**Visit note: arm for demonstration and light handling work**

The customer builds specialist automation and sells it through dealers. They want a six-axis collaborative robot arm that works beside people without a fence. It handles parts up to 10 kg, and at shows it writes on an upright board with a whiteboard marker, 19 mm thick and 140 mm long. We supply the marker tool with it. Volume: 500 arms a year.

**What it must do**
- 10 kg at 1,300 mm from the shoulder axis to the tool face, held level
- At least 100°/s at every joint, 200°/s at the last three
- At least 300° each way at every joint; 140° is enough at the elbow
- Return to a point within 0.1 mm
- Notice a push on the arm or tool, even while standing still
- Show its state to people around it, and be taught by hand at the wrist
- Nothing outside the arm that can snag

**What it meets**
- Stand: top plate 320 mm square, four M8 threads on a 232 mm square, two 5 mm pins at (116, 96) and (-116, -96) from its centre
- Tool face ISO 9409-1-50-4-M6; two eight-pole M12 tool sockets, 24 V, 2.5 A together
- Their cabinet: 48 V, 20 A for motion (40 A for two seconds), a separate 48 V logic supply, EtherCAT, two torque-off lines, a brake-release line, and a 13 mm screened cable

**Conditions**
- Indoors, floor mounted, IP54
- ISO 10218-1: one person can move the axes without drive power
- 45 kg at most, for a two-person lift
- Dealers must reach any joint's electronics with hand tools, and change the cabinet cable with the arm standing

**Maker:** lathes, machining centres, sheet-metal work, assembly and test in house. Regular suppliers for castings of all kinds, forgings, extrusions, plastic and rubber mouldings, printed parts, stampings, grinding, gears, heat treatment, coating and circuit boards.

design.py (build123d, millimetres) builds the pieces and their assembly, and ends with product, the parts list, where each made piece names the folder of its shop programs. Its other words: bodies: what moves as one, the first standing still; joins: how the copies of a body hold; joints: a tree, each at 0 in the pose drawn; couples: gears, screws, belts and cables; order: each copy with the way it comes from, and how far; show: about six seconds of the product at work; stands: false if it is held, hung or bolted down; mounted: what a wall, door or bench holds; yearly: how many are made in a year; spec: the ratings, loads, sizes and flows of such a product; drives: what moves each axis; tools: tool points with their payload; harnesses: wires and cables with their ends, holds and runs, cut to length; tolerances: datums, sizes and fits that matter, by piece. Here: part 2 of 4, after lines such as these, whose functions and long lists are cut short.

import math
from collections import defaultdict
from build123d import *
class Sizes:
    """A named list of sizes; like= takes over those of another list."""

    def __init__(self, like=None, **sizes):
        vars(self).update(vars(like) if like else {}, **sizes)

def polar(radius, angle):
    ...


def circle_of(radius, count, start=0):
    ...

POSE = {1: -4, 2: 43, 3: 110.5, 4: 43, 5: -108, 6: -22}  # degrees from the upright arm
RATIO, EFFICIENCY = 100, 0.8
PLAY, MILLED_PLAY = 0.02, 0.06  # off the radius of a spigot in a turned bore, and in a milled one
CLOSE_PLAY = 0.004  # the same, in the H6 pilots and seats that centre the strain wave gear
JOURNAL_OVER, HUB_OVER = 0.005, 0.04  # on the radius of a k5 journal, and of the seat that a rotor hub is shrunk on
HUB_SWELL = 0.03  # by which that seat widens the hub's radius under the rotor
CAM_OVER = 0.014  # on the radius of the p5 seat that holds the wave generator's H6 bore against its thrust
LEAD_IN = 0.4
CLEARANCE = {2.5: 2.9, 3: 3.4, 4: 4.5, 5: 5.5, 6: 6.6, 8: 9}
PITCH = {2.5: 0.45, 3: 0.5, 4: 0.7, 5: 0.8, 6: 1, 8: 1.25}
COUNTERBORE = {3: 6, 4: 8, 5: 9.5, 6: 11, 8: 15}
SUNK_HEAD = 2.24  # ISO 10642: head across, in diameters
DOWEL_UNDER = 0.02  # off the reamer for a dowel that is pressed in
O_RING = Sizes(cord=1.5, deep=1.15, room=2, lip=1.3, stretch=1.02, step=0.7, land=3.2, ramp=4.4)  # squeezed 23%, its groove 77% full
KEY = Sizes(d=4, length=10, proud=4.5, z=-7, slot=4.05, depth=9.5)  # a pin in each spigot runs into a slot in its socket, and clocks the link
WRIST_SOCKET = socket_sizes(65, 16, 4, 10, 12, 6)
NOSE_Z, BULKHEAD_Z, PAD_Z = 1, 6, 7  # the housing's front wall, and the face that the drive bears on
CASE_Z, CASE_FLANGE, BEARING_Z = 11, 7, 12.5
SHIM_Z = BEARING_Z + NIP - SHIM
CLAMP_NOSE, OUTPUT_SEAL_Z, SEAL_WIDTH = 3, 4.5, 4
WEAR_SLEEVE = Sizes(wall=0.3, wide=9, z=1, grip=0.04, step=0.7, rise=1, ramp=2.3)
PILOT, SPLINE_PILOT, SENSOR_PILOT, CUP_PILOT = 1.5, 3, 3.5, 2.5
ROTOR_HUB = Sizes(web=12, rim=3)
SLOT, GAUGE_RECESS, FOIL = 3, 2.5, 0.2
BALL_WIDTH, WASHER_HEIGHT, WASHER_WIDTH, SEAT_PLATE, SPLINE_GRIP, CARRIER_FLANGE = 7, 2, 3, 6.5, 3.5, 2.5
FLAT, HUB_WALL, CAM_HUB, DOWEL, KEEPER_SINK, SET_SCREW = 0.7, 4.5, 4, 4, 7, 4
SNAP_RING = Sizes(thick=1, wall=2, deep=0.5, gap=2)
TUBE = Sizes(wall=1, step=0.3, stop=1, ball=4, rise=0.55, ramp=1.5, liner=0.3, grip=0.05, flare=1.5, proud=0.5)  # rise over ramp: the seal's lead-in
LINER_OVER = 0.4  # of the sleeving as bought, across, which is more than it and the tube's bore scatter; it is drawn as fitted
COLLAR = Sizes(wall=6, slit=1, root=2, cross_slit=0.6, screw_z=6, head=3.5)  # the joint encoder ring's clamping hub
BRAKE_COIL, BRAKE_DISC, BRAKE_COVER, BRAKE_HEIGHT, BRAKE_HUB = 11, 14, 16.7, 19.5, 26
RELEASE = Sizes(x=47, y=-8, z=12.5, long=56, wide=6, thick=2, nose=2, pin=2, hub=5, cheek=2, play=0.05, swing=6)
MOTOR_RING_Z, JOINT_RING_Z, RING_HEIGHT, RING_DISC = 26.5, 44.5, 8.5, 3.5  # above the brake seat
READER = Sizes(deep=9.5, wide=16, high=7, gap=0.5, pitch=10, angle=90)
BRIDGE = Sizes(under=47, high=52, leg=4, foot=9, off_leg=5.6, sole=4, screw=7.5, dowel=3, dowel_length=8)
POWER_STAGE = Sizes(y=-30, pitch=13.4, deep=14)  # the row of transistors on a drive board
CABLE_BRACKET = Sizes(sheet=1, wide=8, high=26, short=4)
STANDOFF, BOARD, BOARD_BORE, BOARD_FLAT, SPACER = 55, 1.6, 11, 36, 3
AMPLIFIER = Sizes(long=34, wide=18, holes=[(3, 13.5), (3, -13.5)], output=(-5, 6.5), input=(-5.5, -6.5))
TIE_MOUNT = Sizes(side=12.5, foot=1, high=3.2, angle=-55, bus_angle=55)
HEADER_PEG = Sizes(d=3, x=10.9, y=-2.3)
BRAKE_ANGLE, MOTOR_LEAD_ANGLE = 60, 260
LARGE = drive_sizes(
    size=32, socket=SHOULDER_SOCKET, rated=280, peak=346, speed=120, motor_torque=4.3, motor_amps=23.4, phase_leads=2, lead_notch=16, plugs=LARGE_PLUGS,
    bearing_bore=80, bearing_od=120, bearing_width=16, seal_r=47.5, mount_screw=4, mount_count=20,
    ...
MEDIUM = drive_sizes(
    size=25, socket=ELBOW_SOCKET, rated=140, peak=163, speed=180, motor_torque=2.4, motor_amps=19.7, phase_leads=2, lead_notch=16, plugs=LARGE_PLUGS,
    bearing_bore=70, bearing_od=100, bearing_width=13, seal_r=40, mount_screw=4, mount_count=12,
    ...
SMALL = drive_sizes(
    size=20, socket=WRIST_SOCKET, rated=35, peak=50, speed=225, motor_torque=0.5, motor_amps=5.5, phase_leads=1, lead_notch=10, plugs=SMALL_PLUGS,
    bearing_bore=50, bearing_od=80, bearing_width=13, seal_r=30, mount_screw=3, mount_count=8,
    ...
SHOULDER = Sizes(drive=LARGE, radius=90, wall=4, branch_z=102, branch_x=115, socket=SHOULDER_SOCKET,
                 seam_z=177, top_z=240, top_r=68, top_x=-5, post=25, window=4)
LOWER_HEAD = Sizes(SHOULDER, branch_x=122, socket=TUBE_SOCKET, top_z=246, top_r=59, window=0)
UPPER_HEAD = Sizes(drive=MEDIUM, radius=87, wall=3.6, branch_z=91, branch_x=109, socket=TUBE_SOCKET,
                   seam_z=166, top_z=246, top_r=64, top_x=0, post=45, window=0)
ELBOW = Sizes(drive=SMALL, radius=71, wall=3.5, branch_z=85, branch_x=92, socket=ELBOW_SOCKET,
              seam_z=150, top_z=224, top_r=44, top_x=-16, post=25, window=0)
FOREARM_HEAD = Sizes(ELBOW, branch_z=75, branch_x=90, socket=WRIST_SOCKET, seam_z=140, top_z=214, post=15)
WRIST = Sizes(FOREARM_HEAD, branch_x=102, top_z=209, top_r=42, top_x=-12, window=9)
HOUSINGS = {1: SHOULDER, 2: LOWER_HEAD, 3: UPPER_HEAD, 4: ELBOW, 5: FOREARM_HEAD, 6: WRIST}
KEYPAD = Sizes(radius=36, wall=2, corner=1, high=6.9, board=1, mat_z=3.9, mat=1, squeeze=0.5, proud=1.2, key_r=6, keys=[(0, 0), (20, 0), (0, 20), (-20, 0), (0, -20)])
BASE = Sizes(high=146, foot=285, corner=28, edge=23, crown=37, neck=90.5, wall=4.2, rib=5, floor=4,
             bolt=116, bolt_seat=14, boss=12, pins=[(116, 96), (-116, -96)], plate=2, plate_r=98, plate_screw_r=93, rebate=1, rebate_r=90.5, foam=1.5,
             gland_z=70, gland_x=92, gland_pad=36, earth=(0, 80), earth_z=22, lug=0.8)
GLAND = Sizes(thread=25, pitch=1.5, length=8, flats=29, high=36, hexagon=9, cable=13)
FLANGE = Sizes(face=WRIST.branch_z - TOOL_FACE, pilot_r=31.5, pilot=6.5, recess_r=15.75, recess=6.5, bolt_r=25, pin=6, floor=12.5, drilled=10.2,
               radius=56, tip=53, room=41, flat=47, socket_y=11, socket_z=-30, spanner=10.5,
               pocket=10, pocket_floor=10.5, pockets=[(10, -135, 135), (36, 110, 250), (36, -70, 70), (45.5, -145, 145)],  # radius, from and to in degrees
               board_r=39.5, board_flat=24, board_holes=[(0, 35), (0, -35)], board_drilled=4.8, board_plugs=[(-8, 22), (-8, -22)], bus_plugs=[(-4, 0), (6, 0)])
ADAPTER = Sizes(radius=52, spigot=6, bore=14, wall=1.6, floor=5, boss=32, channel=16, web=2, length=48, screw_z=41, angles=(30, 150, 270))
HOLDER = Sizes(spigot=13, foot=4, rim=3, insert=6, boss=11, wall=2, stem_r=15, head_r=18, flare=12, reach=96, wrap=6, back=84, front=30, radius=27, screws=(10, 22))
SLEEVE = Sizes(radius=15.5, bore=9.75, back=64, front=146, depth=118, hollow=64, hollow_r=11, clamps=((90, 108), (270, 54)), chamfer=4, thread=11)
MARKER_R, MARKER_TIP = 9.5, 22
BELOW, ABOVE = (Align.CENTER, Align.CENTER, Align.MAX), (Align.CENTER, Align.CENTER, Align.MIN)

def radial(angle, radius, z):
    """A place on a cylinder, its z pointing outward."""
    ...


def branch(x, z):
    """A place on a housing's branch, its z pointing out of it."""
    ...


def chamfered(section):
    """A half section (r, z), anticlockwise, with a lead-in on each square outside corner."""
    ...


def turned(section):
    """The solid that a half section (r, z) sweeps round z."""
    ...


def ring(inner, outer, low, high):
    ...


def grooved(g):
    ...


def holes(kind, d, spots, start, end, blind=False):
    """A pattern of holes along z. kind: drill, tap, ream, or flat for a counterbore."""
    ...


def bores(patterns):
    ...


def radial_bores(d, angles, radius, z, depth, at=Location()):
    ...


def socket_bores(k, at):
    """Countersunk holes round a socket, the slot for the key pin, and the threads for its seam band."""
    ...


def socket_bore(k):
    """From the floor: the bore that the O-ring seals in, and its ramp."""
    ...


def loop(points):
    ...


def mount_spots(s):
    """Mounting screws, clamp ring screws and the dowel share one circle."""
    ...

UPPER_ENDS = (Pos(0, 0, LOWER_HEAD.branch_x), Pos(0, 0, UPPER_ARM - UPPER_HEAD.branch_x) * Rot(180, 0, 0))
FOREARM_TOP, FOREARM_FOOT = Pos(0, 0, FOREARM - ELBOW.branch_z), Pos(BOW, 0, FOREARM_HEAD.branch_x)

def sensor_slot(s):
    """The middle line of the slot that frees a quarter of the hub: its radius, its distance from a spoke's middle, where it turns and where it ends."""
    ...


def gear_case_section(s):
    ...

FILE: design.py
def gear_case_holes(s):
    screws, keepers, dowel = mount_spots(s)
    back = CASE_Z + CASE_FLANGE
    return [holes("tap", s.mount_screw, screws, CASE_Z, back), holes("tap", 3, keepers, CASE_Z, back), holes("ream", DOWEL - DOWEL_UNDER, dowel, CASE_Z, back),
            holes("tap", s.gear_screw, s.spline_spots, s.spline_z, s.spline_z - 1.7 * s.gear_screw)]


def make_gear_case(s):
    with BuildPart() as case:
        add(turned(gear_case_section(s)))
        add(bores(gear_case_holes(s)), mode=Mode.SUBTRACT)
    return case.part


def front_plate_section(s):
    z, lip, seal, seat = s.plate_z, s.journal / 2 + 2.7, s.journal / 2 + 3.5, s.ball_od / 2 + CLOSE_PLAY
    cup, spline, pilot, top = s.pitch_d / 2 + 1, s.spline_od / 2 + CLOSE_PLAY, s.ledge_r - PLAY, s.plate_groove.high + 1.2
    skirt = [(s.body_r, z - SPLINE_PILOT), (s.body_r, s.tie_z)] if s is LARGE else []
    return chamfered([(seal, z + 1.5), (cup, z + 1.5), (cup, z), (spline, z), (spline, z - SPLINE_PILOT), *skirt, (s.motor_r, s.tie_z), (s.motor_r, s.carrier_z),
                      (pilot, s.carrier_z), (pilot, s.carrier_z + PILOT), (seat + 3, s.carrier_z + PILOT), (seat + 3, top), (seat, top),
                      (seat, s.front_ball_z), (lip, s.front_ball_z), (lip, s.shaft_seal_z), (seal, s.shaft_seal_z)])


def front_plate_holes(s):
    spots, grip = s.spline_spots, s.plate_z + SPLINE_GRIP
    return [holes("flat", COUNTERBORE[s.gear_screw], spots, s.carrier_z + PILOT, grip), holes("drill", CLEARANCE[s.gear_screw], spots, grip, s.plate_z),
            holes("tap", s.tie_screw, s.tie_spots, s.carrier_z, s.tie_z)]


def make_front_plate(s):
    with BuildPart() as plate:
        add(turned(front_plate_section(s)))
        add(grooved(s.plate_groove), mode=Mode.SUBTRACT)
        for pattern in front_plate_holes(s):
            add(bores([pattern]), mode=Mode.SUBTRACT)
    return plate.part


def motor_carrier_section(s):
    r, end = s.stator_od / 2, s.brake_z - SEAT_PLATE
    return chamfered([(s.ledge_r, s.carrier_z), (r + 2.5, s.carrier_z), (r + 2.5, end - CARRIER_FLANGE), (s.motor_r, end - CARRIER_FLANGE), (s.motor_r, end),
                      (r + 0.025, end), (r + 0.025, s.stack_z), (s.ledge_r, s.stack_z)])


def motor_carrier_holes(s):
    """The tie screws pass through the carrier's flange, and so clock it."""
    end = s.brake_z - SEAT_PLATE
    return [holes("drill", CLEARANCE[s.tie_screw], s.tie_spots, end, end - CARRIER_FLANGE)]


def make_motor_carrier(s):
    with BuildPart() as carrier:
        add(turned(motor_carrier_section(s)))
        with Locations(Rot(0, 0, MOTOR_LEAD_ANGLE) * Pos(s.stator_od / 2, 0, s.stack_z + s.stack)):
            Box(20, s.lead_notch, 12, align=ABOVE, mode=Mode.SUBTRACT)
        add(bores(motor_carrier_holes(s)), mode=Mode.SUBTRACT)
    return carrier.part


def brake_seat_section(s):
    seat, bore, pilot = s.ball_od / 2 + 0.01, s.journal / 2 + 1, s.stator_od / 2
    floor, front = s.rear_ball_z + BALL_WIDTH + WASHER_HEIGHT, s.brake_z - SEAT_PLATE
    return chamfered([(bore, floor), (seat, floor), (seat, s.rear_ball_z), (seat + 3, s.rear_ball_z), (seat + 3, front - PILOT), (pilot, front - PILOT), (pilot, front),
                      (pilot + 3, front), (pilot + 3, front + 2), (s.seat_r, front + 2), (s.seat_r, s.brake_z), (bore, s.brake_z)])


def bridge_spots(s, *across):
    """Holes in both feet of the encoder bridge."""
    return [(x, side * (s.bracket_r + BRIDGE.leg + BRIDGE.off_leg)) for side in (1, -1) for x in across]


def brake_seat_holes(s):
    front = s.brake_z - SEAT_PLATE
    return [holes("drill", CLEARANCE[s.tie_screw], s.tie_spots, s.brake_z, front),
            holes("tap", 3, s.posts + bridge_spots(s, BRIDGE.screw, -BRIDGE.screw) + circle_of(s.brake_r - 4, 3, BRAKE_ANGLE), s.brake_z, front - PILOT),
            holes("ream", BRIDGE.dowel - DOWEL_UNDER, bridge_spots(s, 0), s.brake_z, front - PILOT)]


def make_brake_seat(s):
    with BuildPart() as seat:
        add(turned(brake_seat_section(s)))
        Box(2 * s.seat_flat, 3 * s.seat_r, s.board_z, align=ABOVE, mode=Mode.INTERSECT)
        add(bores(brake_seat_holes(s)), mode=Mode.SUBTRACT)
    return seat.part


def shaft_flats(s):
    """From and to: under the wave generator, and under brake hub and encoder ring."""
    return (s.spline_z - CAM_HUB, s.spline_z), (s.brake_z + BRAKE_COIL, s.brake_z + MOTOR_RING_Z + RING_HEIGHT)


def motor_shaft_section(s, stock=0):
    """stock: what is left on the journals and the seats of rotor and cam for grinding."""
    (front, _), (_, end) = shaft_flats(s)
    bore, tail, journal, drum = s.shaft_bore / 2, s.tail / 2 - 0.01, s.journal / 2 + JOURNAL_OVER + stock, s.drum_r + stock
    cam, shoulder, collar = s.tail / 2 + CAM_OVER + stock, s.journal / 2 + 1.5, s.collar_z
    return chamfered([(bore, front), (cam, front), (cam, s.plate_z - 0.3), (journal, s.plate_z - 0.3), (journal, s.front_ball_z + BALL_WIDTH),
                      (shoulder, s.front_ball_z + BALL_WIDTH), (shoulder, s.stack_z - 1), (drum, s.stack_z - 1), (drum, collar), (s.drum_r + 1.5, collar), (s.drum_r + 1.5, collar + 2),
                      (shoulder, collar + 2), (shoulder, s.rear_ball_z), (journal, s.rear_ball_z), (journal, s.rear_ball_z + BALL_WIDTH + 1),
                      (tail, s.rear_ball_z + BALL_WIDTH + 1), (tail, end), (bore, end)])


def make_motor_shaft(s):
    with BuildPart() as shaft:
        add(turned(motor_shaft_section(s)))
        add(grooved(s.shaft_groove), mode=Mode.SUBTRACT)
        for low, high in shaft_flats(s):
            with Locations((s.tail / 2, 0, low)):
                Box(2 * FLAT, s.tail, high - low, align=ABOVE, mode=Mode.SUBTRACT)
    return shaft.part


def rotor_hub_section(s):
    bore, drum, front, web = s.drum_r - HUB_OVER, s.rotor_bore / 2 - PLAY - HUB_SWELL, s.stack_z - 1, s.collar_z - ROTOR_HUB.web
    return chamfered([(bore, web), (drum - ROTOR_HUB.rim, web), (drum - ROTOR_HUB.rim, front), (drum, front), (drum, s.collar_z), (drum + 1.5, s.collar_z),
                      (drum + 1.5, s.collar_z + 2), (bore + 2, s.collar_z + 2), (bore + 2, s.collar_z), (bore, s.collar_z)])


def make_rotor_hub(s):
    with BuildPart() as hub:
        add(turned(rotor_hub_section(s)))
    return hub.part


def cable_tube_ends(s):
    return s.sensor_z - SENSOR_PILOT + GAUGE_RECESS + TUBE.stop, s.brake_z + BRIDGE.high + TUBE.ramp


def cable_tube_seats(s):
    """Radius, from and to: the spigot that is bonded in the sensor, and the ground length that carries seal, encoder ring and bearing."""
    (low, high), step = cable_tube_ends(s), s.cup_z + CUP_PILOT + 1
    return (s.tube_r - TUBE.step, low, step), (s.tube_r + JOURNAL_OVER, step + 1, high - TUBE.ramp)


def make_cable_tube(s):
    (low, high), bore = cable_tube_ends(s), s.tube_r - TUBE.wall
    with BuildPart() as tube:
        add(turned([(bore, low), *((r, z) for r, *span in cable_tube_seats(s) for z in span), (s.tube_r - TUBE.rise, high), (bore, high)]))
    return tube.part


def bent_angle(sheet, foot, high, wide):
    """A strip bent square at a radius of one thickness: its foot runs along +x, its back stands on x = 0."""
    with BuildPart() as angle:
        with BuildSketch(Plane.XZ) as section:
            Polygon((0, 0), (foot, 0), (foot, sheet), (sheet, sheet), (sheet, high), (0, high), align=None)
            fillet(section.vertices().sort_by_distance((0, 0, 0))[0], 2 * sheet)
            fillet(section.vertices().sort_by_distance((sheet, sheet, 0))[0], sheet)
        extrude(amount=wide / 2, both=True)
    return angle.part


READER_HEIGHTS = (MOTOR_RING_Z + RING_DISC / 2, JOINT_RING_Z - RING_DISC / 2)


def encoder_bridge_holes(s):
    b = BRIDGE
    return [holes("drill", CLEARANCE[3], bridge_spots(s, b.screw, -b.screw), 0, b.sole), holes("ream", b.dowel + PLAY, bridge_spots(s, 0), 0, b.sole)]


def reader_screws(s):
    return [Pos(side * READER.pitch / 2, 0, 0) * radial(READER.angle, s.bracket_r + BRIDGE.leg, z) for z in READER_HEIGHTS for side in (1, -1)]


def make_encoder_bridge(s):
    """Spans the brake on two dowels. Its deck holds the cable tube's bearing and takes the power stage's heat, and one leg carries both readers."""
    b, leg = BRIDGE, s.bracket_r + BRIDGE.leg
    with BuildPart() as bridge:
        with BuildSketch(Plane.YZ):
            Polygon((0, b.under), (s.bracket_r, b.under), (s.bracket_r, 0), (leg + b.foot, 0), (leg + b.foot, b.sole), (leg, b.sole), (leg, b.high), (0, b.high), align=None)
            mirror(about=Plane.YZ)
        extrude(amount=s.bridge / 2, both=True)
        Hole(s.tube_ball_od / 2 + CLOSE_PLAY)
        add(bores(encoder_bridge_holes(s)), mode=Mode.SUBTRACT)
        with Locations(*reader_screws(s)):
            Cylinder(CLEARANCE[2.5] / 2, b.leg, align=BELOW, mode=Mode.SUBTRACT)
    return bridge.part


def cable_bracket_reach(s):
    return math.hypot(*s.posts[0]) - CABLE_BRACKET.short


def make_cable_bracket(s):
    """Reaches from a cap post to the axis, where the harness is tied to its tongue."""
    b, reach = CABLE_BRACKET, cable_bracket_reach(s)
    with BuildPart() as bracket:
        add(bent_angle(b.sheet, reach + 4.5, b.high, b.wide))
        with Locations((reach, 0, 0)):
            Cylinder(CLEARANCE[3] / 2, b.sheet, align=ABOVE, mode=Mode.SUBTRACT)
    return bracket.part


# ================================================================ circuit boards
def power_plugs(s):
    """Where the motor rail comes in and goes on, and whether that socket is a ten-pole one."""
    axis, side = ((s.plugs[name][0], angle) for name, angle in (("axis", 90), ("side", 270)))
    return {"IN": (*axis, True), "OUT": (*side, True)} if s is LARGE else {"IN": (*side, s is MEDIUM), "OUT": (*axis, False)}


def header_pegs(s):
    """Of the larger motors' Mega-Fit socket."""
    x, y = s.plugs["motor"]
    return [] if s is SMALL else [(x + side * HEADER_PEG.x, y + HEADER_PEG.y) for side in (1, -1)]


def make_drive_board(s):
    with BuildPart() as board:
        with BuildSketch():
            Circle(s.plate_r)
            split(bisect_by=Plane.YZ.offset(BOARD_FLAT), keep=Keep.BOTTOM)
            Circle(BOARD_BORE, mode=Mode.SUBTRACT)
            with Locations(*s.posts):
                Circle(1.6, mode=Mode.SUBTRACT)
            for peg in header_pegs(s):
                with Locations(peg):
                    Circle(HEADER_PEG.d / 2, mode=Mode.SUBTRACT)
        extrude(amount=BOARD)
    return board.part


def make_amplifier_board():
    with BuildPart() as board:
        with BuildSketch():
            Rectangle(AMPLIFIER.wide, AMPLIFIER.long)
            with Locations(*AMPLIFIER.holes):
                Circle(1.35, mode=Mode.SUBTRACT)
        extrude(amount=BOARD)
    return board.part


def make_flange_board():
    with BuildPart() as board:
        with BuildSketch():
            Circle(FLANGE.board_r)
            split(bisect_by=Plane.YZ.offset(-FLANGE.board_flat))
            with Locations(*FLANGE.board_holes):
                Circle(1.35, mode=Mode.SUBTRACT)
        extrude(amount=BOARD)
    return board.part


def make_keypad_board():
    with BuildPart() as board:
        Cylinder(KEYPAD.radius - KEYPAD.wall - 0.3, KEYPAD.board, align=ABOVE)
    return board.part


# ================================================================ tool flange and marker holder
def tool_flange_section():
    f, k = FLANGE, WRIST_SOCKET
    floor, front, back = f.face + f.floor, f.face + f.pilot, -k.width - 3
    return chamfered([(0, f.face + f.recess), (f.recess_r, f.face + f.recess), (f.recess_r, f.face), (f.pilot_r, f.face), (f.pilot_r, front), (f.tip - 1.5, front), (f.tip, front + 1.5),
                      (f.radius, back - 2), (k.seat, back), (k.seat, 0), (k.bore, 0), *socket_bore(k)[::-1], (f.room, -k.width), (f.room, floor), (0, floor)])


def tool_flange_holes():
    f = FLANGE
    floor = f.face + f.floor
    return [holes("tap", 6, circle_of(f.bolt_r, 4, 45), f.face, f.face + f.drilled, blind=True),
            holes("ream", f.pin, [(f.bolt_r, 0)], f.face, f.face + 8, blind=True), holes("tap", 2.5, f.board_holes, floor, floor - f.board_drilled, blind=True)]


def make_tool_flange():
    f = FLANGE
    with BuildPart() as flange:
        add(turned(tool_flange_section()))
        with BuildSketch(Plane.XY.offset(f.face + f.pocket_floor)):
            for r, start, end in f.pockets:
                SlotArc(Edge.make_three_point_arc(polar(r, start), polar(r, (start + end) / 2), polar(r, end)), f.pocket)
        extrude(amount=-f.face, dir=(0, 0, 1), mode=Mode.SUBTRACT)
        with Locations((-f.flat - 10, 0, f.socket_z + f.spanner)):
            Box(20, 2 * f.radius, 30, align=BELOW, mode=Mode.SUBTRACT)
        with Locations(*[Pos(0, y, 0) * radial(180, f.flat, f.socket_z) for y in (f.socket_y, -f.socket_y)]):
            Cylinder(6, 12, align=BELOW, mode=Mode.SUBTRACT)  # M12 x 1 for the tool sockets
        add(bores(tool_flange_holes()) + socket_bores(WRIST_SOCKET, Location()), mode=Mode.SUBTRACT)
    return flange.part


def tool_adapter_section():
    a, pilot = ADAPTER, FLANGE.recess_r - PLAY
    return chamfered([(a.bore, -a.spigot), (pilot, -a.spigot), (pilot, 0), (a.radius, 0), (a.radius, a.length), (a.radius - a.wall, a.length), (a.radius - a.wall, a.floor), (a.bore, a.floor)])


def tool_adapter_holes():
    f = FLANGE
    return [holes("drill", CLEARANCE[6], circle_of(f.bolt_r, 4, 45), 0, ADAPTER.floor), holes("ream", f.pin - DOWEL_UNDER, [(f.bolt_r, 0)], 0, ADAPTER.floor)]


def make_tool_adapter():
    a = ADAPTER
    with BuildPart() as adapter:
        add(turned(tool_adapter_section()))
        add(turned(ring(a.boss, a.boss + a.channel, a.web, a.floor)), mode=Mode.SUBTRACT)
        add(bores(tool_adapter_holes()) + radial_bores(CLEARANCE[4], a.angles, a.radius, a.screw_z, a.wall + 1), mode=Mode.SUBTRACT)
    return adapter.part


def cradle(wall=0):
    """The hook that lies over the sleeve's back end; with a wall, its hollow, which is open at the heel."""
    h = HOLDER
    back, heel, front = wall - h.back, -SLEEVE.back - 2 - wall, h.front - wall
    low, under, top = h.reach - 40 - wall, h.reach - h.wrap + wall, h.reach + h.radius + 8 - wall
    with BuildPart() as body:
        with BuildSketch(Plane.XZ) as hook:
            Polygon((back, low), (heel, low), (heel, under), (front, under), (front, top), (back, top), align=None)
            fillet(hook.vertices().sort_by_distance((back, top, 0))[0], 30 - wall)
            fillet(hook.vertices().sort_by_distance((front, top, 0))[0], 12 - wall)
        extrude(amount=h.radius - 5 - wall, both=True)
        fillet(body.edges().group_by(Axis.Y)[0] + body.edges().group_by(Axis.Y)[-1], 4 - wall)
    return body.part


def make_marker_holder():
    """A foot that plugs into the adapter, a hollow stem, and a cradle that is open toward the robot; z points away from the flange."""
    h, a = HOLDER, ADAPTER
    plug, head = a.radius - a.wall - 0.2, h.reach - h.wrap
    lining = radial(0, -SLEEVE.back - h.wall, h.reach) * Solid.make_cylinder(SLEEVE.radius + 0.2 + h.wall, SLEEVE.front)
    bosses = [Solid.make_cylinder(4, h.radius, Plane((x, 0, h.reach), z_dir=(0, -1, 0))) for x in h.screws]
    with BuildPart() as holder:
        add(cradle())
        add(cradle(h.wall).cut(lining, *bosses), mode=Mode.SUBTRACT)
        add(turned([(h.stem_r - 2.5, 0), (plug - h.rim, 0), (plug - h.rim, -h.spigot), (plug - 1, -h.spigot), (plug, 1 - h.spigot), (plug, 0),
                    (a.radius - 1, 0), (a.radius - 3, h.foot), (h.stem_r + 4, h.foot),
                    (h.stem_r, h.foot + 6), (h.stem_r, head - h.flare),
                    (h.head_r, head + 1), (h.stem_r - 2.5, head + 1)]))  # it widens under the cradle, to keep its wall beside the sleeve
        with Locations(radial(0, -SLEEVE.back, h.reach)):
            Cylinder(SLEEVE.radius + 0.2, SLEEVE.front, align=ABOVE, mode=Mode.SUBTRACT)
        with Locations(*[radial(angle, plug - 1, a.screw_z - a.length) for angle in a.angles]):
            Cylinder(h.boss / 2, h.insert + 1, align=BELOW)
        add(radial_bores(5, a.angles, plug, a.screw_z - a.length, h.insert + 3), mode=Mode.SUBTRACT)  # for the M4 inserts
        add(radial_bores(5, [0], h.front, h.reach + h.radius - 5.5, 2 * h.wall), mode=Mode.SUBTRACT)  # drain hole
        with Locations(*[Pos(x, 0, h.reach) * Rot(90, 0, 0) for x in h.screws]):
            Cylinder(CLEARANCE[3] / 2, h.radius, align=ABOVE, mode=Mode.SUBTRACT)
    return holder.part


def marker_sleeve_section():
    m = SLEEVE
    floor = m.front - m.depth
    return [(0, m.hollow - m.back), (m.hollow_r, m.hollow - m.back), (m.hollow_r, -m.back),
            (m.radius - m.chamfer, -m.back), (m.radius, m.chamfer - m.back), (m.radius, m.front - m.chamfer), (m.radius - m.chamfer, m.front),
            (m.bore, m.front), (m.bore, floor), (0, floor)]


def make_marker_sleeve():
    m = SLEEVE
    with BuildPart() as sleeve:
        add(turned(marker_sleeve_section()))
        add([b for z in HOLDER.screws for b in radial_bores(3, [270], m.radius, z, m.thread)], mode=Mode.SUBTRACT)
        add([b for angle, z in m.clamps for b in radial_bores(3, [angle], m.radius, z, 8)], mode=Mode.SUBTRACT)
    return sleeve.part


# ================================================================ bought units, to their catalogue sizes
def make_plain_ring(inner, outer, high):
    """Spacers, dowels and the lamp ring."""
    with BuildPart() as plain:
        add(turned(chamfered(ring(inner, outer, 0, high))))
    return plain.part


def make_insert():
    with BuildPart() as insert:
        add(turned(ring(2, 2.5, -HOLDER.insert, 0)))
    return insert.part


def make_o_ring(k):
    with BuildPart() as o_ring:
        Torus(k.groove.floor + O_RING.cord / 2, O_RING.cord / 2)
    return o_ring.part


def bearing_seat(radius, width, side):
    """The chamfered face by which a bearing ring sits. side: 1 outside, -1 inside."""
    return [(radius - side * LEAD_IN, width), (radius, width - LEAD_IN), (radius, LEAD_IN), (radius - side * LEAD_IN, 0)]


def make_roller_ring(s, outer):
    """A ring of the crossed roller bearing, with its V track."""
    mid, side, w = (s.bearing_bore + s.bearing_od) / 4, 1 if outer else -1, s.bearing_width
    seat = (s.bearing_od if outer else s.bearing_bore) / 2
    near, track = mid + side * 0.8, mid + side * 0.02
    with BuildPart() as race:
        add(turned([(near, 0), (near, w / 4), (track, w / 4), (track + w / 4, w / 2), (track, 0.75 * w), (near, 0.75 * w), (near, w), *bearing_seat(seat, w, side)]))
    return race.part


def make_ball_ring(bore, across, w, outer):
    """A ring of a thin ball bearing; the outer one carries the shields and the balls."""
    wall = (across - bore) / 6
    r, rim = bore / 2 + wall - 0.1 + (PLAY if outer else 0), across / 2 - wall
    track = [(r, 0.33 * w), (r - 0.3 * wall, 0.43 * w), (r - 0.3 * wall, 0.57 * w), (r, 0.67 * w)]
    shielded = [(rim, 0), (rim, 0.4), (r, 0.4), *track, (r, w - 0.4), (rim, w - 0.4), (rim, w), *bearing_seat(across / 2, w, 1)]
    with BuildPart() as race:
        add(turned(shielded if outer else [(r, 0), *track, (r, w), *bearing_seat(bore / 2, w, -1)]))
    return race.part


def make_motor_bearing(s, outer):
    return make_ball_ring(s.journal, s.ball_od, BALL_WIDTH, outer)


def make_tube_bearing(s, outer):
    return make_ball_ring(s.tube, s.tube_ball_od, TUBE.ball, outer)


def make_snap_ring(g):
    free = g.floor + math.copysign(SNAP_RING.wall, g.mouth - g.floor)
    with BuildPart() as snap:
        add(turned(ring(*sorted((g.floor, free)), 0, SNAP_RING.thick)))
        with Locations((g.floor, 0, 0)):
            Box(3 * SNAP_RING.wall, SNAP_RING.gap, SNAP_RING.thick, align=ABOVE, mode=Mode.SUBTRACT)
    return snap.part


def make_tube_liner(s):
    """Lines the hollow axis and stands out of both its mouths. It is flared at the front, where the wires turn aside."""
    t, (low, high), r = TUBE, cable_tube_ends(s), s.tube_r - TUBE.wall + TUBE.grip
    front, rear = low - t.stop - t.flare, high + t.proud
    with BuildPart() as liner:
        with BuildSketch(Plane.XZ) as section:
            Polygon((r - t.liner, rear), (r - t.liner, front), (r + t.flare, front), (r + t.flare, front + t.liner), (r, front + t.liner), (r, rear), align=None)
            fillet(section.vertices().sort_by_distance((r, front + t.liner, 0))[0], t.flare - t.liner)
            fillet(section.vertices().sort_by_distance((r - t.liner, front, 0))[0], t.flare)
        revolve(axis=Axis.Z)
    return liner.part


def make_thermal_pad(s):
    with BuildPart() as pad:
        Box(s.bridge, POWER_STAGE.deep, STANDOFF - BRIDGE.high, align=ABOVE)
    return pad.part


def make_wave_washer(s):
    """Three waves, whose crests press 0.2 into the bearing and into its seat."""
    middle, outer = (WASHER_HEIGHT - s.washer_strip) / 2, s.ball_od / 2 - 0.4
    corners, swing = ring(outer - WASHER_WIDTH, outer, middle, middle + s.washer_strip), middle + 0.2
    rims = [loop([Vector(*polar(r, a), z + polar(swing, 3 * a)[0]) for a in range(0, 360, 10)]) for r, z in corners]
    with BuildPart() as washer:
        add(Solid(Shell([Face.make_surface_from_curves(a, b) for a, b in zip(rims, rims[1:] + rims[:1])])).fix())
    return washer.part


def make_lip_seal(inner, outer):
    with BuildPart() as seal:
        add(turned([(inner + 1, 0), (outer - LEAD_IN, 0), (outer, LEAD_IN), (outer, SEAL_WIDTH), (outer - 1, SEAL_WIDTH), (outer - 1, 1), (inner + 1.8, 1), (inner + 1.2, 3.5), (inner, 3.5), (inner, 2.5)]))
    return seal.part


def make_output_seal(s):
    return make_lip_seal(s.seal_r + WEAR_SLEEVE.wall, s.seal_r + 5)


def make_wear_sleeve(s):
    w = WEAR_SLEEVE
    bore, track = s.seal_r - w.grip, s.seal_r + w.wall
    with BuildPart() as sleeve:
        add(turned([(bore, 0), (track, 0), (track, w.wide - 2 * w.wall), (s.seal_r + w.grip, w.wide), (bore, w.wide)]))
    return sleeve.part


def make_circular_spline(s):
    with BuildPart() as spline:
        add(turned(chamfered(ring(0.501 * s.pitch_d, s.spline_od / 2, s.spline_z, s.plate_z))))
        add(bores([holes("drill", s.gear_screw + 0.5, s.spline_spots, s.spline_z, s.plate_z)]), mode=Mode.SUBTRACT)
    return spline.part


def make_flexspline(s):
    r, t, z = 0.4965 * s.pitch_d, 0.012 * s.pitch_d, s.cup_z
    with BuildPart() as cup:
        add(turned([(s.cup_bore / 2, z), (s.hub_r, z), (s.hub_r, z + t / 2), (r - 4 * t, z + t / 2), (r - t / 2, z + 4 * t), (r - t / 2, s.spline_z - t), (r, s.spline_z), (r, s.plate_z),
                    (r - 1.5 * t, s.plate_z), (r - 1.5 * t, z + 4.5 * t), (r - 4.5 * t, z + 1.5 * t), (s.hub_r, z + 1.5 * t), (s.hub_r, z + s.boss), (s.cup_bore / 2, z + s.boss)]))
        add(bores([holes("drill", CLEARANCE[s.cup_screw], s.cup_spots, z, z + s.boss)]), mode=Mode.SUBTRACT)
    return cup.part


def keyed_hub(section, radius, flat, screw_z):
    """A turned hub whose bore has a flat from and to, and an M3 set screw on +x."""
    with BuildPart() as hub:
        add(turned(section))
        if flat:
            with Locations((radius + PLAY, 0, flat[0])):
                Box(2 * FLAT, 0.8 * radius, flat[1] - flat[0], align=ABOVE)
        add(radial_bores(3, [0], radius + HUB_WALL, screw_z, HUB_WALL + 2), mode=Mode.SUBTRACT)
    return hub.part

def make_wave_generator(s):
    r, top, ball, mid = s.tail / 2, s.plate_z - 0.3, 0.03 * s.pitch_d, 0.41 * s.pitch_d
    low, z = shaft_flats(s)[0]
    mouth = low - SEAL_WIDTH  # its hub runs on past the shaft's end, and holds the seal on the cable tube
    section = [(r, mouth + LEAD_IN), (r + LEAD_IN, mouth), (r + HUB_WALL, mouth), (r + HUB_WALL, z), (0.475 * s.pitch_d, z), (0.475 * s.pitch_d, top),
               (mid + ball, top), (mid + ball, top - 2), (mid - ball, top - 2), (mid - ball, top), (r, top)]
    return keyed_hub(section, r, (low, z - 0.5), z - CAM_HUB / 2)


def make_stator_stack(s):
    with BuildPart() as stack:
        with BuildSketch():
            Circle(s.stator_od / 2)
            Circle(s.stator_id / 2, mode=Mode.SUBTRACT)
            with PolarLocations(s.stator_id / 2, s.slots):
                Rectangle(2.4, 1.2, mode=Mode.SUBTRACT)
        extrude(amount=s.stack)
    return stack.part


def make_end_winding(s):
    outer, inner, edge = s.stator_od / 2 - s.stator_rim, s.stator_id / 2 + 1.3, 0.3 * s.winding
    with BuildPart() as winding:
        add(turned([(inner, 0), (outer, 0), (outer, s.winding - edge), (outer - edge, s.winding), (inner + edge, s.winding), (inner, s.winding - edge)]))
    return winding.part


def make_rotor(s):
    outer = s.stator_id / 2 - 0.6
    with BuildPart() as rotor:
        with BuildSketch(Plane.XY.offset(-2)):
            Circle(outer)
            Circle(s.rotor_bore / 2, mode=Mode.SUBTRACT)
            with PolarLocations(outer, s.poles):
                Rectangle(4, 0.5, mode=Mode.SUBTRACT)  # between the magnets
        extrude(amount=s.stack + 4)
    return rotor.part


def release_nose(s):
    return RELEASE.x - math.sqrt(s.brake_r ** 2 - RELEASE.y ** 2) + RELEASE.nose


def make_brake_lever(s):
    """Its pivot lies along y."""
    r = RELEASE
    with BuildPart() as lever:
        with BuildSketch(Plane.XZ):
            Circle(r.hub / 2)
            Rectangle(release_nose(s), r.thick, align=(Align.MAX, Align.CENTER))
            Rectangle(r.thick, r.long, align=(Align.CENTER, Align.MIN))
            with Locations((0, r.long)):
                Circle(r.hub / 2)
            Circle(r.pin / 2 + r.play / 2, mode=Mode.SUBTRACT)
        extrude(amount=r.wide / 2, both=True)
    return lever.part


def make_brake_body(s):
    """Magnet, armature and cover plate on three sleeves, and the fork of the release lever."""
    bore, r = s.tail / 2 + HUB_WALL + 1, RELEASE
    gap, stroke = r.wide + 2 * r.play, polar(release_nose(s), r.swing)[1]
    with BuildPart() as brake:
        add(turned(chamfered(ring(bore, s.brake_r, 0, BRAKE_DISC))))
        add(turned(chamfered(ring(bore, s.brake_r, BRAKE_COVER, BRAKE_HEIGHT))))
        with PolarLocations(s.brake_r - 4, 3, BRAKE_ANGLE):
            Cylinder(3, BRAKE_HEIGHT, align=ABOVE)
            Cylinder(CLEARANCE[3] / 2, BRAKE_HEIGHT, align=ABOVE, mode=Mode.SUBTRACT)
        with Locations((r.x + r.hub / 2, r.y, r.z)):
            Box(release_nose(s) + r.hub, gap + 2 * r.cheek, r.hub, align=(Align.MAX, Align.CENTER, Align.CENTER))
            Box(1.5 * r.hub, gap, 2 * r.hub, align=(Align.MAX, Align.CENTER, Align.CENTER), mode=Mode.SUBTRACT)
        with Locations((r.x, r.y, r.z + r.thick / 2)):
            Box(release_nose(s) + 0.3, gap, r.thick + stroke, align=(Align.MAX, Align.CENTER, Align.MAX), mode=Mode.SUBTRACT)
        with Locations((r.x, r.y, r.z)):
            Cylinder(r.pin / 2, gap, rotation=(90, 0, 0))
    return brake.part


def make_brake_disc(s):
    r, hub, low, high = s.tail / 2, s.tail / 2 + HUB_WALL, BRAKE_DISC + 0.1, BRAKE_COVER - 0.1
    section = [(r, BRAKE_COIL), (hub, BRAKE_COIL), (hub, low), (s.brake_r - 8, low), (s.brake_r - 8, high), (hub, high), (hub, BRAKE_HUB), (r, BRAKE_HUB)]
    return keyed_hub(section, r, (BRAKE_COIL, BRAKE_HUB), BRAKE_HUB - 3)


def encoder_disc(s, bore, hub):
    return [(s.ring_r, 0), (s.ring_r, RING_DISC), (s.ring_r - 2.5, RING_DISC), (s.ring_r - 2.5, 1.2), (hub, 1.2), (hub, RING_HEIGHT), (bore, RING_HEIGHT)]


def make_motor_encoder_ring(s):
    r = s.tail / 2
    return keyed_hub([(r, 0), *encoder_disc(s, r, r + HUB_WALL)], r, None, RING_HEIGHT - 2.5)


def collar_screw(s):
    return Pos(s.tube_r + COLLAR.wall / 2, COLLAR.head, COLLAR.screw_z) * Rot(-90, 0, 0)


def make_joint_encoder_ring(s):
    """Its slit hub clamps the cable tube all round, and its nose is the shoulder of the tube's bearing."""
    c, r, nose = COLLAR, s.tube_r + JOURNAL_OVER, JOINT_RING_Z - BRIDGE.under
    with BuildPart() as disc:
        add(turned([(r, nose), (r + 0.9, nose), (r + 0.9, 0), *encoder_disc(s, r, r + c.wall)]))
        with BuildSketch(Plane.XY.offset(c.root)):
            Circle(r + c.wall + 0.5)
            split(bisect_by=Plane.YZ)
        extrude(amount=c.cross_slit, mode=Mode.SUBTRACT)
        with Locations((r + c.wall / 2, 0, c.root)):
            Box(c.wall + 1, c.slit, RING_HEIGHT, align=ABOVE, mode=Mode.SUBTRACT)
        with Locations(collar_screw(s)):
            Cylinder(2.4, 12, align=ABOVE, mode=Mode.SUBTRACT)
            Cylinder(CLEARANCE[2.5] / 2, c.head, align=BELOW, mode=Mode.SUBTRACT)
            Cylinder(1.25, 16, align=BELOW, mode=Mode.SUBTRACT)
    return disc.part


def make_encoder_reader():
    """Its back lies on x = 0, and it reads toward -x."""
    with BuildPart() as reader:
        Box(READER.deep, READER.wide, READER.high, align=(Align.MAX, Align.CENTER, Align.CENTER))
        with Locations(*[Pos(0, side * READER.pitch / 2, 0) * Rot(0, 90, 0) for side in (1, -1)]):
            Cylinder(1.25, 6, align=BELOW, mode=Mode.SUBTRACT)
    return reader.part


def make_gauge_foil(s):
    """Two strain gauges on each tongue of one polyimide ring: a full bridge for each safety channel."""
    end = sensor_slot(s)[3]
    with BuildPart() as foil:
        with BuildSketch():
            Circle(s.hub_r - 0.2)
            Rectangle(2 * end, s.spoke - 1)
            Rectangle(s.spoke - 1, 2 * end)
            Circle(s.hub_r - 1.5, mode=Mode.SUBTRACT)
        extrude(amount=FOIL)
    return foil.part


def make_standoff(length):
    with BuildPart() as standoff:
        with BuildSketch():
            RegularPolygon(2.75, 6, major_radius=False)
        extrude(amount=length)
        Cylinder(1.5, 6, align=BELOW)
        with Locations((0, 0, length)):
            Cylinder(1.5, 7, align=BELOW, mode=Mode.SUBTRACT)
    return standoff.part


def make_tie_mount():
    m = TIE_MOUNT
    with BuildPart() as mount:
        Box(m.side, m.side, m.foot, align=ABOVE)
        Box(6, 4, m.high, align=ABOVE)
        with Locations((0, 0, m.foot)):
            Box(3, 4, 1.2, align=ABOVE, mode=Mode.SUBTRACT)
    return mount.part


def make_screw(standard, d, length):
    r, tip = d / 2, [(0, -length), (0.4 * d, -length), (d / 2, 0.1 * d - length)]
    cap = {2.5: 2.25, 3: 2.75, 4: 3.5, 5: 4.25, 6: 5, 8: 6.5}[d]
    head = {"ISO4762": [(r, 0), (cap, 0), (cap, d)], "ISO10642": [(r, r - SUNK_HEAD * r), (SUNK_HEAD * r, 0)], "ISO4026": [(r, 0)],
            "ISO7380": [(r, 0), (0.95 * d, 0), (0.95 * d, 0.1 * d), (0.75 * d, 0.37 * d), (0.4 * d, 0.55 * d)]}[standard]
    top = head[-1][1]
    with BuildPart() as screw:
        add(turned([*tip, *head, (0, top)]))
        with BuildSketch(Plane.XY.offset(top)):
            RegularPolygon({"ISO4762": 0.4, "ISO4026": 0.25}.get(standard, 0.31) * d, 6, major_radius=False)
        extrude(amount=-0.42 * d, mode=Mode.SUBTRACT)
    return screw.part


def make_cable_gland():
    g = GLAND
    with BuildPart() as gland:
        add(turned([(0, -g.length), (g.thread / 2, -g.length), (g.thread / 2, g.high - 3), (g.cable / 2 + 3, g.high), (0, g.high)]))
        for z, high in ((0, g.hexagon), (g.hexagon + 8, 13)):
            with BuildSketch(Plane.XY.offset(z)):
                RegularPolygon(g.flats / 2, 6, major_radius=False)
            extrude(amount=high)
        Hole(g.cable / 2)
    return gland.part


def make_tool_socket():
    with BuildPart() as socket:
        add(turned([(0, -8), (6, -8), (6, 0), (6.8, 0), (6.8, 13), (6, 13), (6, 4), (4.2, 4), (4.2, 12), (0, 12)]))
        with BuildSketch():
            RegularPolygon(7.5, 6, major_radius=False, rotation=30)
        extrude(amount=3.5)
    return socket.part


def make_dust_cap():
    with BuildPart() as cap:
        add(turned([(4.6, -6), (6, -6), (6, 0), (7.5, 0), (7.5, 7), (6.5, 8), (0, 8), (0, 0), (4.6, 0)]))
    return cap.part


def make_marker():
    r, end = MARKER_R, SLEEVE.depth
    with BuildPart() as marker:
        add(turned([(0, 0), (r, 0), (r, end - 2), (5, end + 2), (4, end + MARKER_TIP - 8), (2.5, end + MARKER_TIP - 8), (1, end + MARKER_TIP), (0, end + MARKER_TIP)]))
    return marker.part


# ================================================================ where the axes lie
# FIXED[n] is the frame of joint n's housing, OUTPUT[n] that of the socket which its output flange sits in.
def socket_of(h):
    return branch(h.branch_x, h.branch_z)


FIXED, OUTPUT = {}, {}
OUTPUT[1] = Pos(0, 0, BASE.high)
FIXED[1] = OUTPUT[1] * Rot(0, 0, POSE[1] - 90)
OUTPUT[2] = FIXED[1] * socket_of(SHOULDER)
FIXED[2] = OUTPUT[2] * Rot(0, 0, -POSE[2])
UPPER_FRAME = FIXED[2] * branch(0, LOWER_HEAD.branch_z)
FIXED[3] = UPPER_FRAME * UPPER_ENDS[1] * socket_of(UPPER_HEAD).inverse()
OUTPUT[3] = FIXED[3] * Rot(0, 0, -POSE[3])
FIXED[4] = OUTPUT[3] * socket_of(ELBOW).inverse()
OUTPUT[4] = FIXED[4] * Rot(0, 0, 180 + POSE[4])
FOREARM_FRAME = OUTPUT[4] * FOREARM_TOP.inverse()
FIXED[5] = FOREARM_FRAME * FOREARM_FOOT * socket_of(FOREARM_HEAD).inverse()
OUTPUT[5] = FIXED[5] * Rot(0, 0, POSE[5])
FIXED[6] = OUTPUT[5] * socket_of(WRIST).inverse()
OUTPUT[6] = FIXED[6] * Rot(0, 0, 180 + POSE[6])
TOOL_FRAME = OUTPUT[6] * Pos(0, 0, FLANGE.face) * Rot(180, 0, 0)
SLEEVE_FRAME = TOOL_FRAME * radial(0, 0, ADAPTER.length + HOLDER.reach)
LINKS = ["base", "shoulder", "upper arm", "elbow", "forearm", "wrist", "flange"]
HOUSING_NAMES = {1: "Shoulder housing", 2: "Lower head", 3: "Upper head", 4: "Elbow housing", 5: "Forearm head", 6: "Wrist housing"}
CAP_NAMES = {1: "Shoulder cap", 2: "Lower head cap", 3: "Upper head cap", 4: "Small cap", 5: "Small cap", 6: "Wrist cap"}
OVER = Rot(180, 0, 0)

# ================================================================ list of pieces
CHARCOAL, DARK_PLASTIC, SILVER = "#3b4049 paint", "#3b4049 plastic", "#b9bcbd paint"
PIECES = {}


def made(name, material, finish, folder=None):
    PIECES[name] = {"folder": (folder or name).lower().replace(" ", "_"), "material": material, "finish": finish}


def bought(name, unit, material, finish, grams, **more):
    PIECES[name] = {"bought": unit, "material": material, "finish": finish, "grams": grams, **more}


def thread(d, start, end, male=False, pitch=None):
    return {"male": male, "d": d, "pitch": pitch or PITCH[d], "from": list(start), "to": list(end)}


def hub_thread(radius, z):
    return [thread(3, (radius + HUB_WALL, 0, z), (radius - FLAT, 0, z))]


def list_drive(s, gear_torques, gear_grams, roller_load, roller_grams, motor_grams, ball, ball_grams, tube_ball, tube_ball_grams, brake_torque, brake_grams, ring_grams):
    n = s.size
    for name in ("Output flange", "Clamp ring", "Gear case", "Front plate", "Motor carrier", "Brake seat", "Encoder bridge"):
        made(f"{name} {n}", "aluminium 6061-T6", "aluminium")
    for name in ("Cable tube", "Inner shim", "Outer shim"):  # the tube is hard chromed where its seal runs
        made(f"{name} {n}", "stainless steel 304", "stainless steel")
    if s is not SMALL:
        bought(f"Thermal pad {n}", f"silicone thermal gap pad {s.bridge} x {POWER_STAGE.deep} x 3.5, 6 W/mK, self-adhesive, squeezed to 3", "silicone", "#8fa3b8 plastic", round(s.bridge / 7))
    if s.hubbed:
        made(f"Rotor hub {n}", "aluminium 6061-T6", "aluminium")
    made(f"Torque sensor {n}", "stainless steel 420", "stainless steel")  # from bar that is sold hardened and tempered
    made(f"Motor shaft {n}", "alloy steel 42CrMo4", "steel")
    made(f"Drive board {n}", "FR4", "green")
    gear = "strain wave reducer, high-torque cup component set {}, hollow cam bored H6 to order, {} to 1, {} N m average, {} N m at start and stop".format(n, RATIO, *gear_torques)
    bought(f"Circular spline {n}", gear, "cast iron", "grey steel", 0.5 * gear_grams)
    bought(f"Flexspline {n}", gear, "alloy steel", "bright steel", 0.2 * gear_grams)
    bought(f"Wave generator {n}", gear, "bearing steel", "bright steel", 0.3 * gear_grams, threads=hub_thread(s.tail / 2, s.spline_z - CAM_HUB / 2))
    roller = f"crossed roller bearing {s.bearing_bore} x {s.bearing_od} x {s.bearing_width}, split outer ring, {roller_load} kN"
    balls = f"thin section ball bearing {ball}-2Z, {s.journal} x {s.ball_od} x {BALL_WIDTH}"
    steady = f"thin section ball bearing {tube_ball}-2RS, {s.tube} x {s.tube_ball_od} x {TUBE.ball}"
    for part, share in (("outer", 0.575), ("inner", 0.425)):
        bought(f"Main bearing {part} ring {n}", roller, "bearing steel", "ground steel", round(share * roller_grams))
        bought(f"Motor bearing {part} ring {n}", balls, "bearing steel", "ground steel", round(share * ball_grams))
        bought(f"Tube bearing {part} ring {n}", steady, "bearing steel", "ground steel", round(share * tube_ball_grams, 1))
    motor = f"frameless torque motor {s.stator_od} x {s.stack}, bore {s.rotor_bore}, {s.motor_torque} N m, 48 V, wound for {s.speed * RATIO // 6} rpm, with a 10 k thermistor in the winding"
    bought(f"Stator {n}", motor, "laminated silicon steel", "steel", motor_grams[0])
    bought(f"End winding {n}", motor, "copper, potted", "copper", motor_grams[1] / 2)
    bought(f"Rotor {n}", motor, "steel ring with neodymium magnets", "nickel", motor_grams[2])
    brake = f"spring-applied hollow-shaft brake {brake_torque} N m, 48 V, bore {s.tail}, {2 * s.brake_r} x {BRAKE_HEIGHT}, its disc floating on a splined hub, with a self-returning hand release"
    bought(f"Brake {n}", brake, "steel", "blackened steel", round(0.85 * brake_grams))
    bought(f"Brake lever {n}", brake, "steel", "zinc steel", 8)
    bought(f"Brake disc {n}", brake, "steel", "steel", round(0.15 * brake_grams), threads=hub_thread(s.tail / 2, BRAKE_HUB - 3))
    clamping = [thread(2.5, point(collar_screw(s), 0, 0, -COLLAR.head - COLLAR.slit / 2), point(collar_screw(s), 0, 0, -10))]
    for name, kind, bore, threads in (("Motor", "absolute 17 bit", s.tail, hub_thread(s.tail / 2, RING_HEIGHT - 2.5)),
                                      ("Joint", "clamping hub, absolute 19 bit with a Wiegand turn counter that needs no battery", s.tube, clamping)):
        encoder = f"magnetic encoder ring and reader {2 * s.ring_r}, bore {bore}, {kind}, 5 V, BiSS at logic level"
        bought(f"{name} encoder ring {n}", encoder, "aluminium with a magnet rim", "blackened steel", ring_grams, threads=threads)
        bought(f"{name} encoder reader {n}", encoder, "PBT with brass inserts", "black plastic", 4, threads=[thread(2.5, (0, y, 0), (-6, y, 0)) for y in (READER.pitch / 2, -READER.pitch / 2)])
    bought(f"Output seal {n}", f"rotary shaft seal {2 * s.seal_r:g} x {2 * s.seal_r + 10:g} x {SEAL_WIDTH}, nbr", "rubber", "black rubber", round(s.seal_r / 6))
    bought(f"Wear sleeve {n}", f"thin-wall shaft wear sleeve {2 * s.seal_r:g} x {WEAR_SLEEVE.wide}, wall {WEAR_SLEEVE.wall}, hard-faced to over 60 HRC, Ra 0.3 without lead",
           "stainless steel", "ground steel", round(s.seal_r / 7.5))
    bought(f"Shaft seal {n}", f"rotary shaft seal {s.journal} x {s.journal + 7} x {SEAL_WIDTH}, nbr", "rubber", "black rubber", 3)
    bought(f"Wave washer {n}", f"wave spring washer for a {s.ball_od} mm bearing, strip {WASHER_WIDTH} x {s.washer_strip}, free height 3 mm, 80 N at {WASHER_HEIGHT} mm",
           "spring steel", "bright steel", round(s.ball_od * s.washer_strip / 15, 1), flexible=True)
    bought(f"Tube seal {n}", f"rotary shaft seal {s.tube} x {s.tail} x {SEAL_WIDTH}, nbr", "rubber", "black rubber", 2)
    bought(f"Shaft snap ring {n}", f"lugless snap ring for a {s.journal} mm shaft, {SNAP_RING.thick} thick", "spring steel", "blackened steel", round(s.journal / 20, 1), flexible=True)
    bought(f"Bore snap ring {n}", f"lugless snap ring for a {s.ball_od} mm bore, {SNAP_RING.thick} thick", "spring steel", "blackened steel", round(s.ball_od / 20, 1), flexible=True)
    bought(f"Tube liner {n}", f"PTFE sleeving {s.tube - 2 * TUBE.wall + LINER_OVER:g} x {TUBE.liner}, cut to length, one end flared", "PTFE", "white plastic", round(s.tube / 3.6), flexible=True)
    bought(f"Strain gauges {n}", f"foil strain gauges, two separate full bridges of 4 x 1000 ohm, on a {s.boss_d} mm ring", "polyimide", "#c87820 plastic", 0.2)
    bought(f"Sensor potting {n}", f"soft polyurethane potting resin, {round(n * n / 150)} g poured", "rubber", "#d9a441 plastic", round(n * n / 150))


def list_pieces():
    for name in (*HOUSING_NAMES.values(), "Upper arm", "Forearm"):  # the foundry treats these and the base to T6 before they are machined
        made(name, "aluminium A356", CHARCOAL)
    made("Base", "aluminium A356", SILVER)
    for name in (*CAP_NAMES.values(), "Keypad bezel", "Light cover"):
        made(name, "PC-ABS", DARK_PLASTIC)
    for name in ("Base gasket", *(f"Cap gasket {2 * h.radius}" for h in HOUSINGS.values())):
        made(name, "foam", "black rubber")  # closed-cell EPDM with an adhesive back
    for name in ("Base plate", "Long cable bracket", "Short cable bracket"):
        made(name, "aluminium 5052-H32", "aluminium")
    for name in ("Amplifier board", "Flange board", "Keypad board"):
        made(name, "FR4", "green")
    made("Light ring", "PC", "#e8eaea plastic")
    made("Key mat", "silicone", "#565b64 plastic")
    made("Tool flange", "aluminium 6061-T6", "aluminium")
    made("Tool adapter", "aluminium 6061-T6", "aluminium")
    made("Marker holder", "resin", "#e6e2c8 plastic")
    made("Marker sleeve", "acetal (POM)", "black plastic")
    list_drive(LARGE, (281, 433), 890, 42.1, 700, (549, 370, 367), 6807, 29, 6705, 7, 5, 480, 24)
    list_drive(MEDIUM, (140, 204), 420, 27.7, 350, (291, 170, 191), 6806, 25, 6703, 4, 2, 340, 18)
    list_drive(SMALL, (64, 107), 280, 20.9, 270, (68, 70, 54), 6805, 22, 6702, 3.5, 0.6, 220, 12)
    for length in {STANDOFF, *(h.post for h in HOUSINGS.values())}:
        bought(f"Standoff {length}", f"male-female hexagon standoff M3 x {length} + 6, 5.5 across flats, aluminium", "aluminium", "aluminium", round(0.07 * length, 1),
               threads=[thread(3, (0, 0, 0), (0, 0, -6), male=True), thread(3, (0, 0, length), (0, 0, length - 7))])
    bought("Sealing screw", "self-sealing socket cap screw M3 x 8, with a captive seal under its head", "stainless steel", "blackened steel", 0.9,
           threads=[thread(3, (0, 0, 0), (0, 0, -8), male=True)])
    bought("Spacer", f"nylon spacer sleeve 2.7 x 5 x {SPACER}", "PA6", "white plastic", 0.1)
    bought("Tie mount", f"self-adhesive cable tie mount {TIE_MOUNT.side} x {TIE_MOUNT.side}", "PA6", "white plastic", 0.4)
    bought("Lamp ring", "addressable side-emitting RGB LED ring 88 x 68, 5 V 2 W, data at logic level", "FR4", "white plastic", 9)
    bought("Cable gland", "brass EMC cable gland M25 x 1.5, cable 11 to 16 mm, IP68", "brass", "nickel-plated", 85,
           threads=[thread(GLAND.thread, (0, 0, 0), (0, 0, -GLAND.length), True, GLAND.pitch)])
    bought("Tool socket", "circular panel socket M12 A, 8 pins, M12 x 1 mounting thread, with leads, IP67, 30 V, 2 A", "brass", "nickel", 14,
           threads=[thread(12, (0, 0, 0), (0, 0, -8), True, 1), thread(12, (0, 0, 13), (0, 0, 4), pitch=1)])
    bought("Dust cap", "screw cap for an M12 socket", "PA6", "black plastic", 2, threads=[thread(12, (0, 0, 0), (0, 0, -6), True, 1)])
    bought("Marker", "whiteboard marker 19 x 140", "PP", "white plastic", 18)
    PIECES["Dowel"], PIECES["Tool dowel"] = {"bought": f"ISO2338 {DOWEL}x16"}, {"bought": f"ISO2338 {FLANGE.pin}x12"}
    PIECES["Key pin"], PIECES["Bridge dowel"] = {"bought": f"ISO2338 {KEY.d}x{KEY.length}"}, {"bought": f"ISO2338 {BRIDGE.dowel}x{BRIDGE.dowel_length}"}
    PIECES["Insert"] = {"bought": f"INSERT M4x{HOLDER.insert}"}


# ================================================================ copies, joins and order of assembly
# Screws are of class 12.9 (countersunk and button heads 10.9). Those in metal, and the standoffs, are set with a thread locker, which also seals
# the tapped holes that go through a wall. The clamped faces of a drive carry a film of anaerobic sealant. Neither is a piece
PLACES, BODIES, SCREWS = defaultdict(list), defaultdict(list), {}
JOINS, JOINTS, COUPLES, MOTORS, UNIT = [], [], [], [], {}
SCREW_NAMES = {"ISO4762": "Cap screw", "ISO10642": "Countersunk screw", "ISO7380": "Button screw", "ISO4026": "Set screw"}


def point(frame, *at):
    return [round(v, 3) for v in (frame * Pos(*at)).position]


def way(frame, *along):
    return [round(v, 6) for v in (frame * Pos(*along)).position - frame.position]


def place(piece, body, *frames):
    names = [f"{piece}-{len(PLACES[piece]) + k + 1}" for k in range(len(frames))]
    PLACES[piece] += frames
    BODIES[body] += names
    return names


def screws(standard, d, length, body, *frames):
    name = f"{SCREW_NAMES[standard]} M{d}x{length}"
    PIECES[name], SCREWS[name] = {"bought": f"{standard} M{d}x{length}"}, (standard, d, length)
    return place(name, body, *frames)


def put(names, frame=None, side=1, travel=60):
    """A step of the order: the copies come along the frame's z, from that side."""
    return {"put": names, "from": way(frame, 0, 0, side), "travel": travel} if frame else {"put": names}


def drive_in(standard, d, length, body, frame, spots=((0, 0),), z=0, side=1):
    """Screws whose heads bear at z, driven from that side."""
    frames = [frame * Pos(x, y, z) * (OVER if side < 0 else Location()) for x, y in spots]
    return put(screws(standard, d, length, body, *frames), frame, side, length + 2)


def set_screw(body, frame, radius, z):
    return drive_in("ISO4026", 3, SET_SCREW, body, frame * radial(0, radius + SET_SCREW, z))


def group(name, steps, frame, side=1, travel=60):
    return [{"group": name, "steps": steps}, put(["@" + name], frame, side, travel)]


def join(first, second, how):
    JOINS.append([first[0], second[0], how])


def spigot_steps(k, frame, body, link):
    """Key pin and O-ring go onto a spigot before that goes into its socket."""
    bore, seat = round(2 * k.groove.floor / O_RING.stretch), frame * radial(k.key_angle, k.bore + KEY.proud - KEY.length, KEY.z)
    PIECES[f"O-ring {bore}"] = {"bought": f"ORING {bore}x{O_RING.cord}"}
    pin = place("Key pin", body, seat)
    join(pin, link, "press")
    return [put(pin, seat, 1, 15), put(place(f"O-ring {bore}", body, frame * Pos(0, 0, k.groove.low + O_RING.room / 2)), frame, -1)]


def gear_steps(n, s, fixed, out):
    """Sensor, cup, main bearing, gear case and ring gear."""
    f, o, size = FIXED[n], OUTPUT[n], s.size
    sensor, tube, cup = (place(f"{name} {size}", out, o) for name in ("Torque sensor", "Cable tube", "Flexspline"))
    case, clamp, spline = (place(f"{name} {size}", fixed, f) for name in ("Gear case", "Clamp ring", "Circular spline"))
    gauges = place(f"Strain gauges {size}", out, o * Pos(0, 0, s.sensor_z - SENSOR_PILOT + GAUGE_RECESS - FOIL))
    bearing = place(f"Main bearing inner ring {size}", out, o * Pos(0, 0, BEARING_Z)) + place(f"Main bearing outer ring {size}", fixed, f * Pos(0, 0, BEARING_Z))
    seal = place(f"Output seal {size}", fixed, f * Pos(0, 0, OUTPUT_SEAL_Z))
    dowel = place("Dowel", fixed, f * Pos(*mount_spots(s)[2][0], CASE_Z + CASE_FLANGE - 16))
    potting = place(f"Sensor potting {size}", out, o * Pos(0, 0, s.sensor_z - SENSOR_PILOT))
    for pair in ((gauges, sensor, "glue"), (potting, sensor, "glue"), (tube, sensor, "glue"), (seal, clamp, "press"), (dowel, case, "press")):
        join(*pair)
    UNIT[n] = Sizes(cup=cup[0], gauges=gauges[0], tube=tube[0])
    return [put(sensor), put(gauges, f, -1), {"put": potting, "in_place": "poured"}, put(tube, f), put(cup, f, 1, 180),
            drive_in("ISO4762", s.cup_screw, s.cup_length, out, o, s.cup_spots, s.cup_z + s.boss),
            put(bearing, f, -1), put(case, f, 1, 200), put(place(f"Outer shim {size}", fixed, f * Pos(0, 0, SHIM_Z)), f, -1),
            *group(f"J{n} clamp ring", [put(clamp), put(seal, f)], f, -1),
            drive_in("ISO10642", 3, 10, fixed, f, mount_spots(s)[1], PAD_Z + (KEEPER_SINK - 3 * SUNK_HEAD) / 2, -1), put(dowel, f, -1), put(spline, f, 1, 160)]
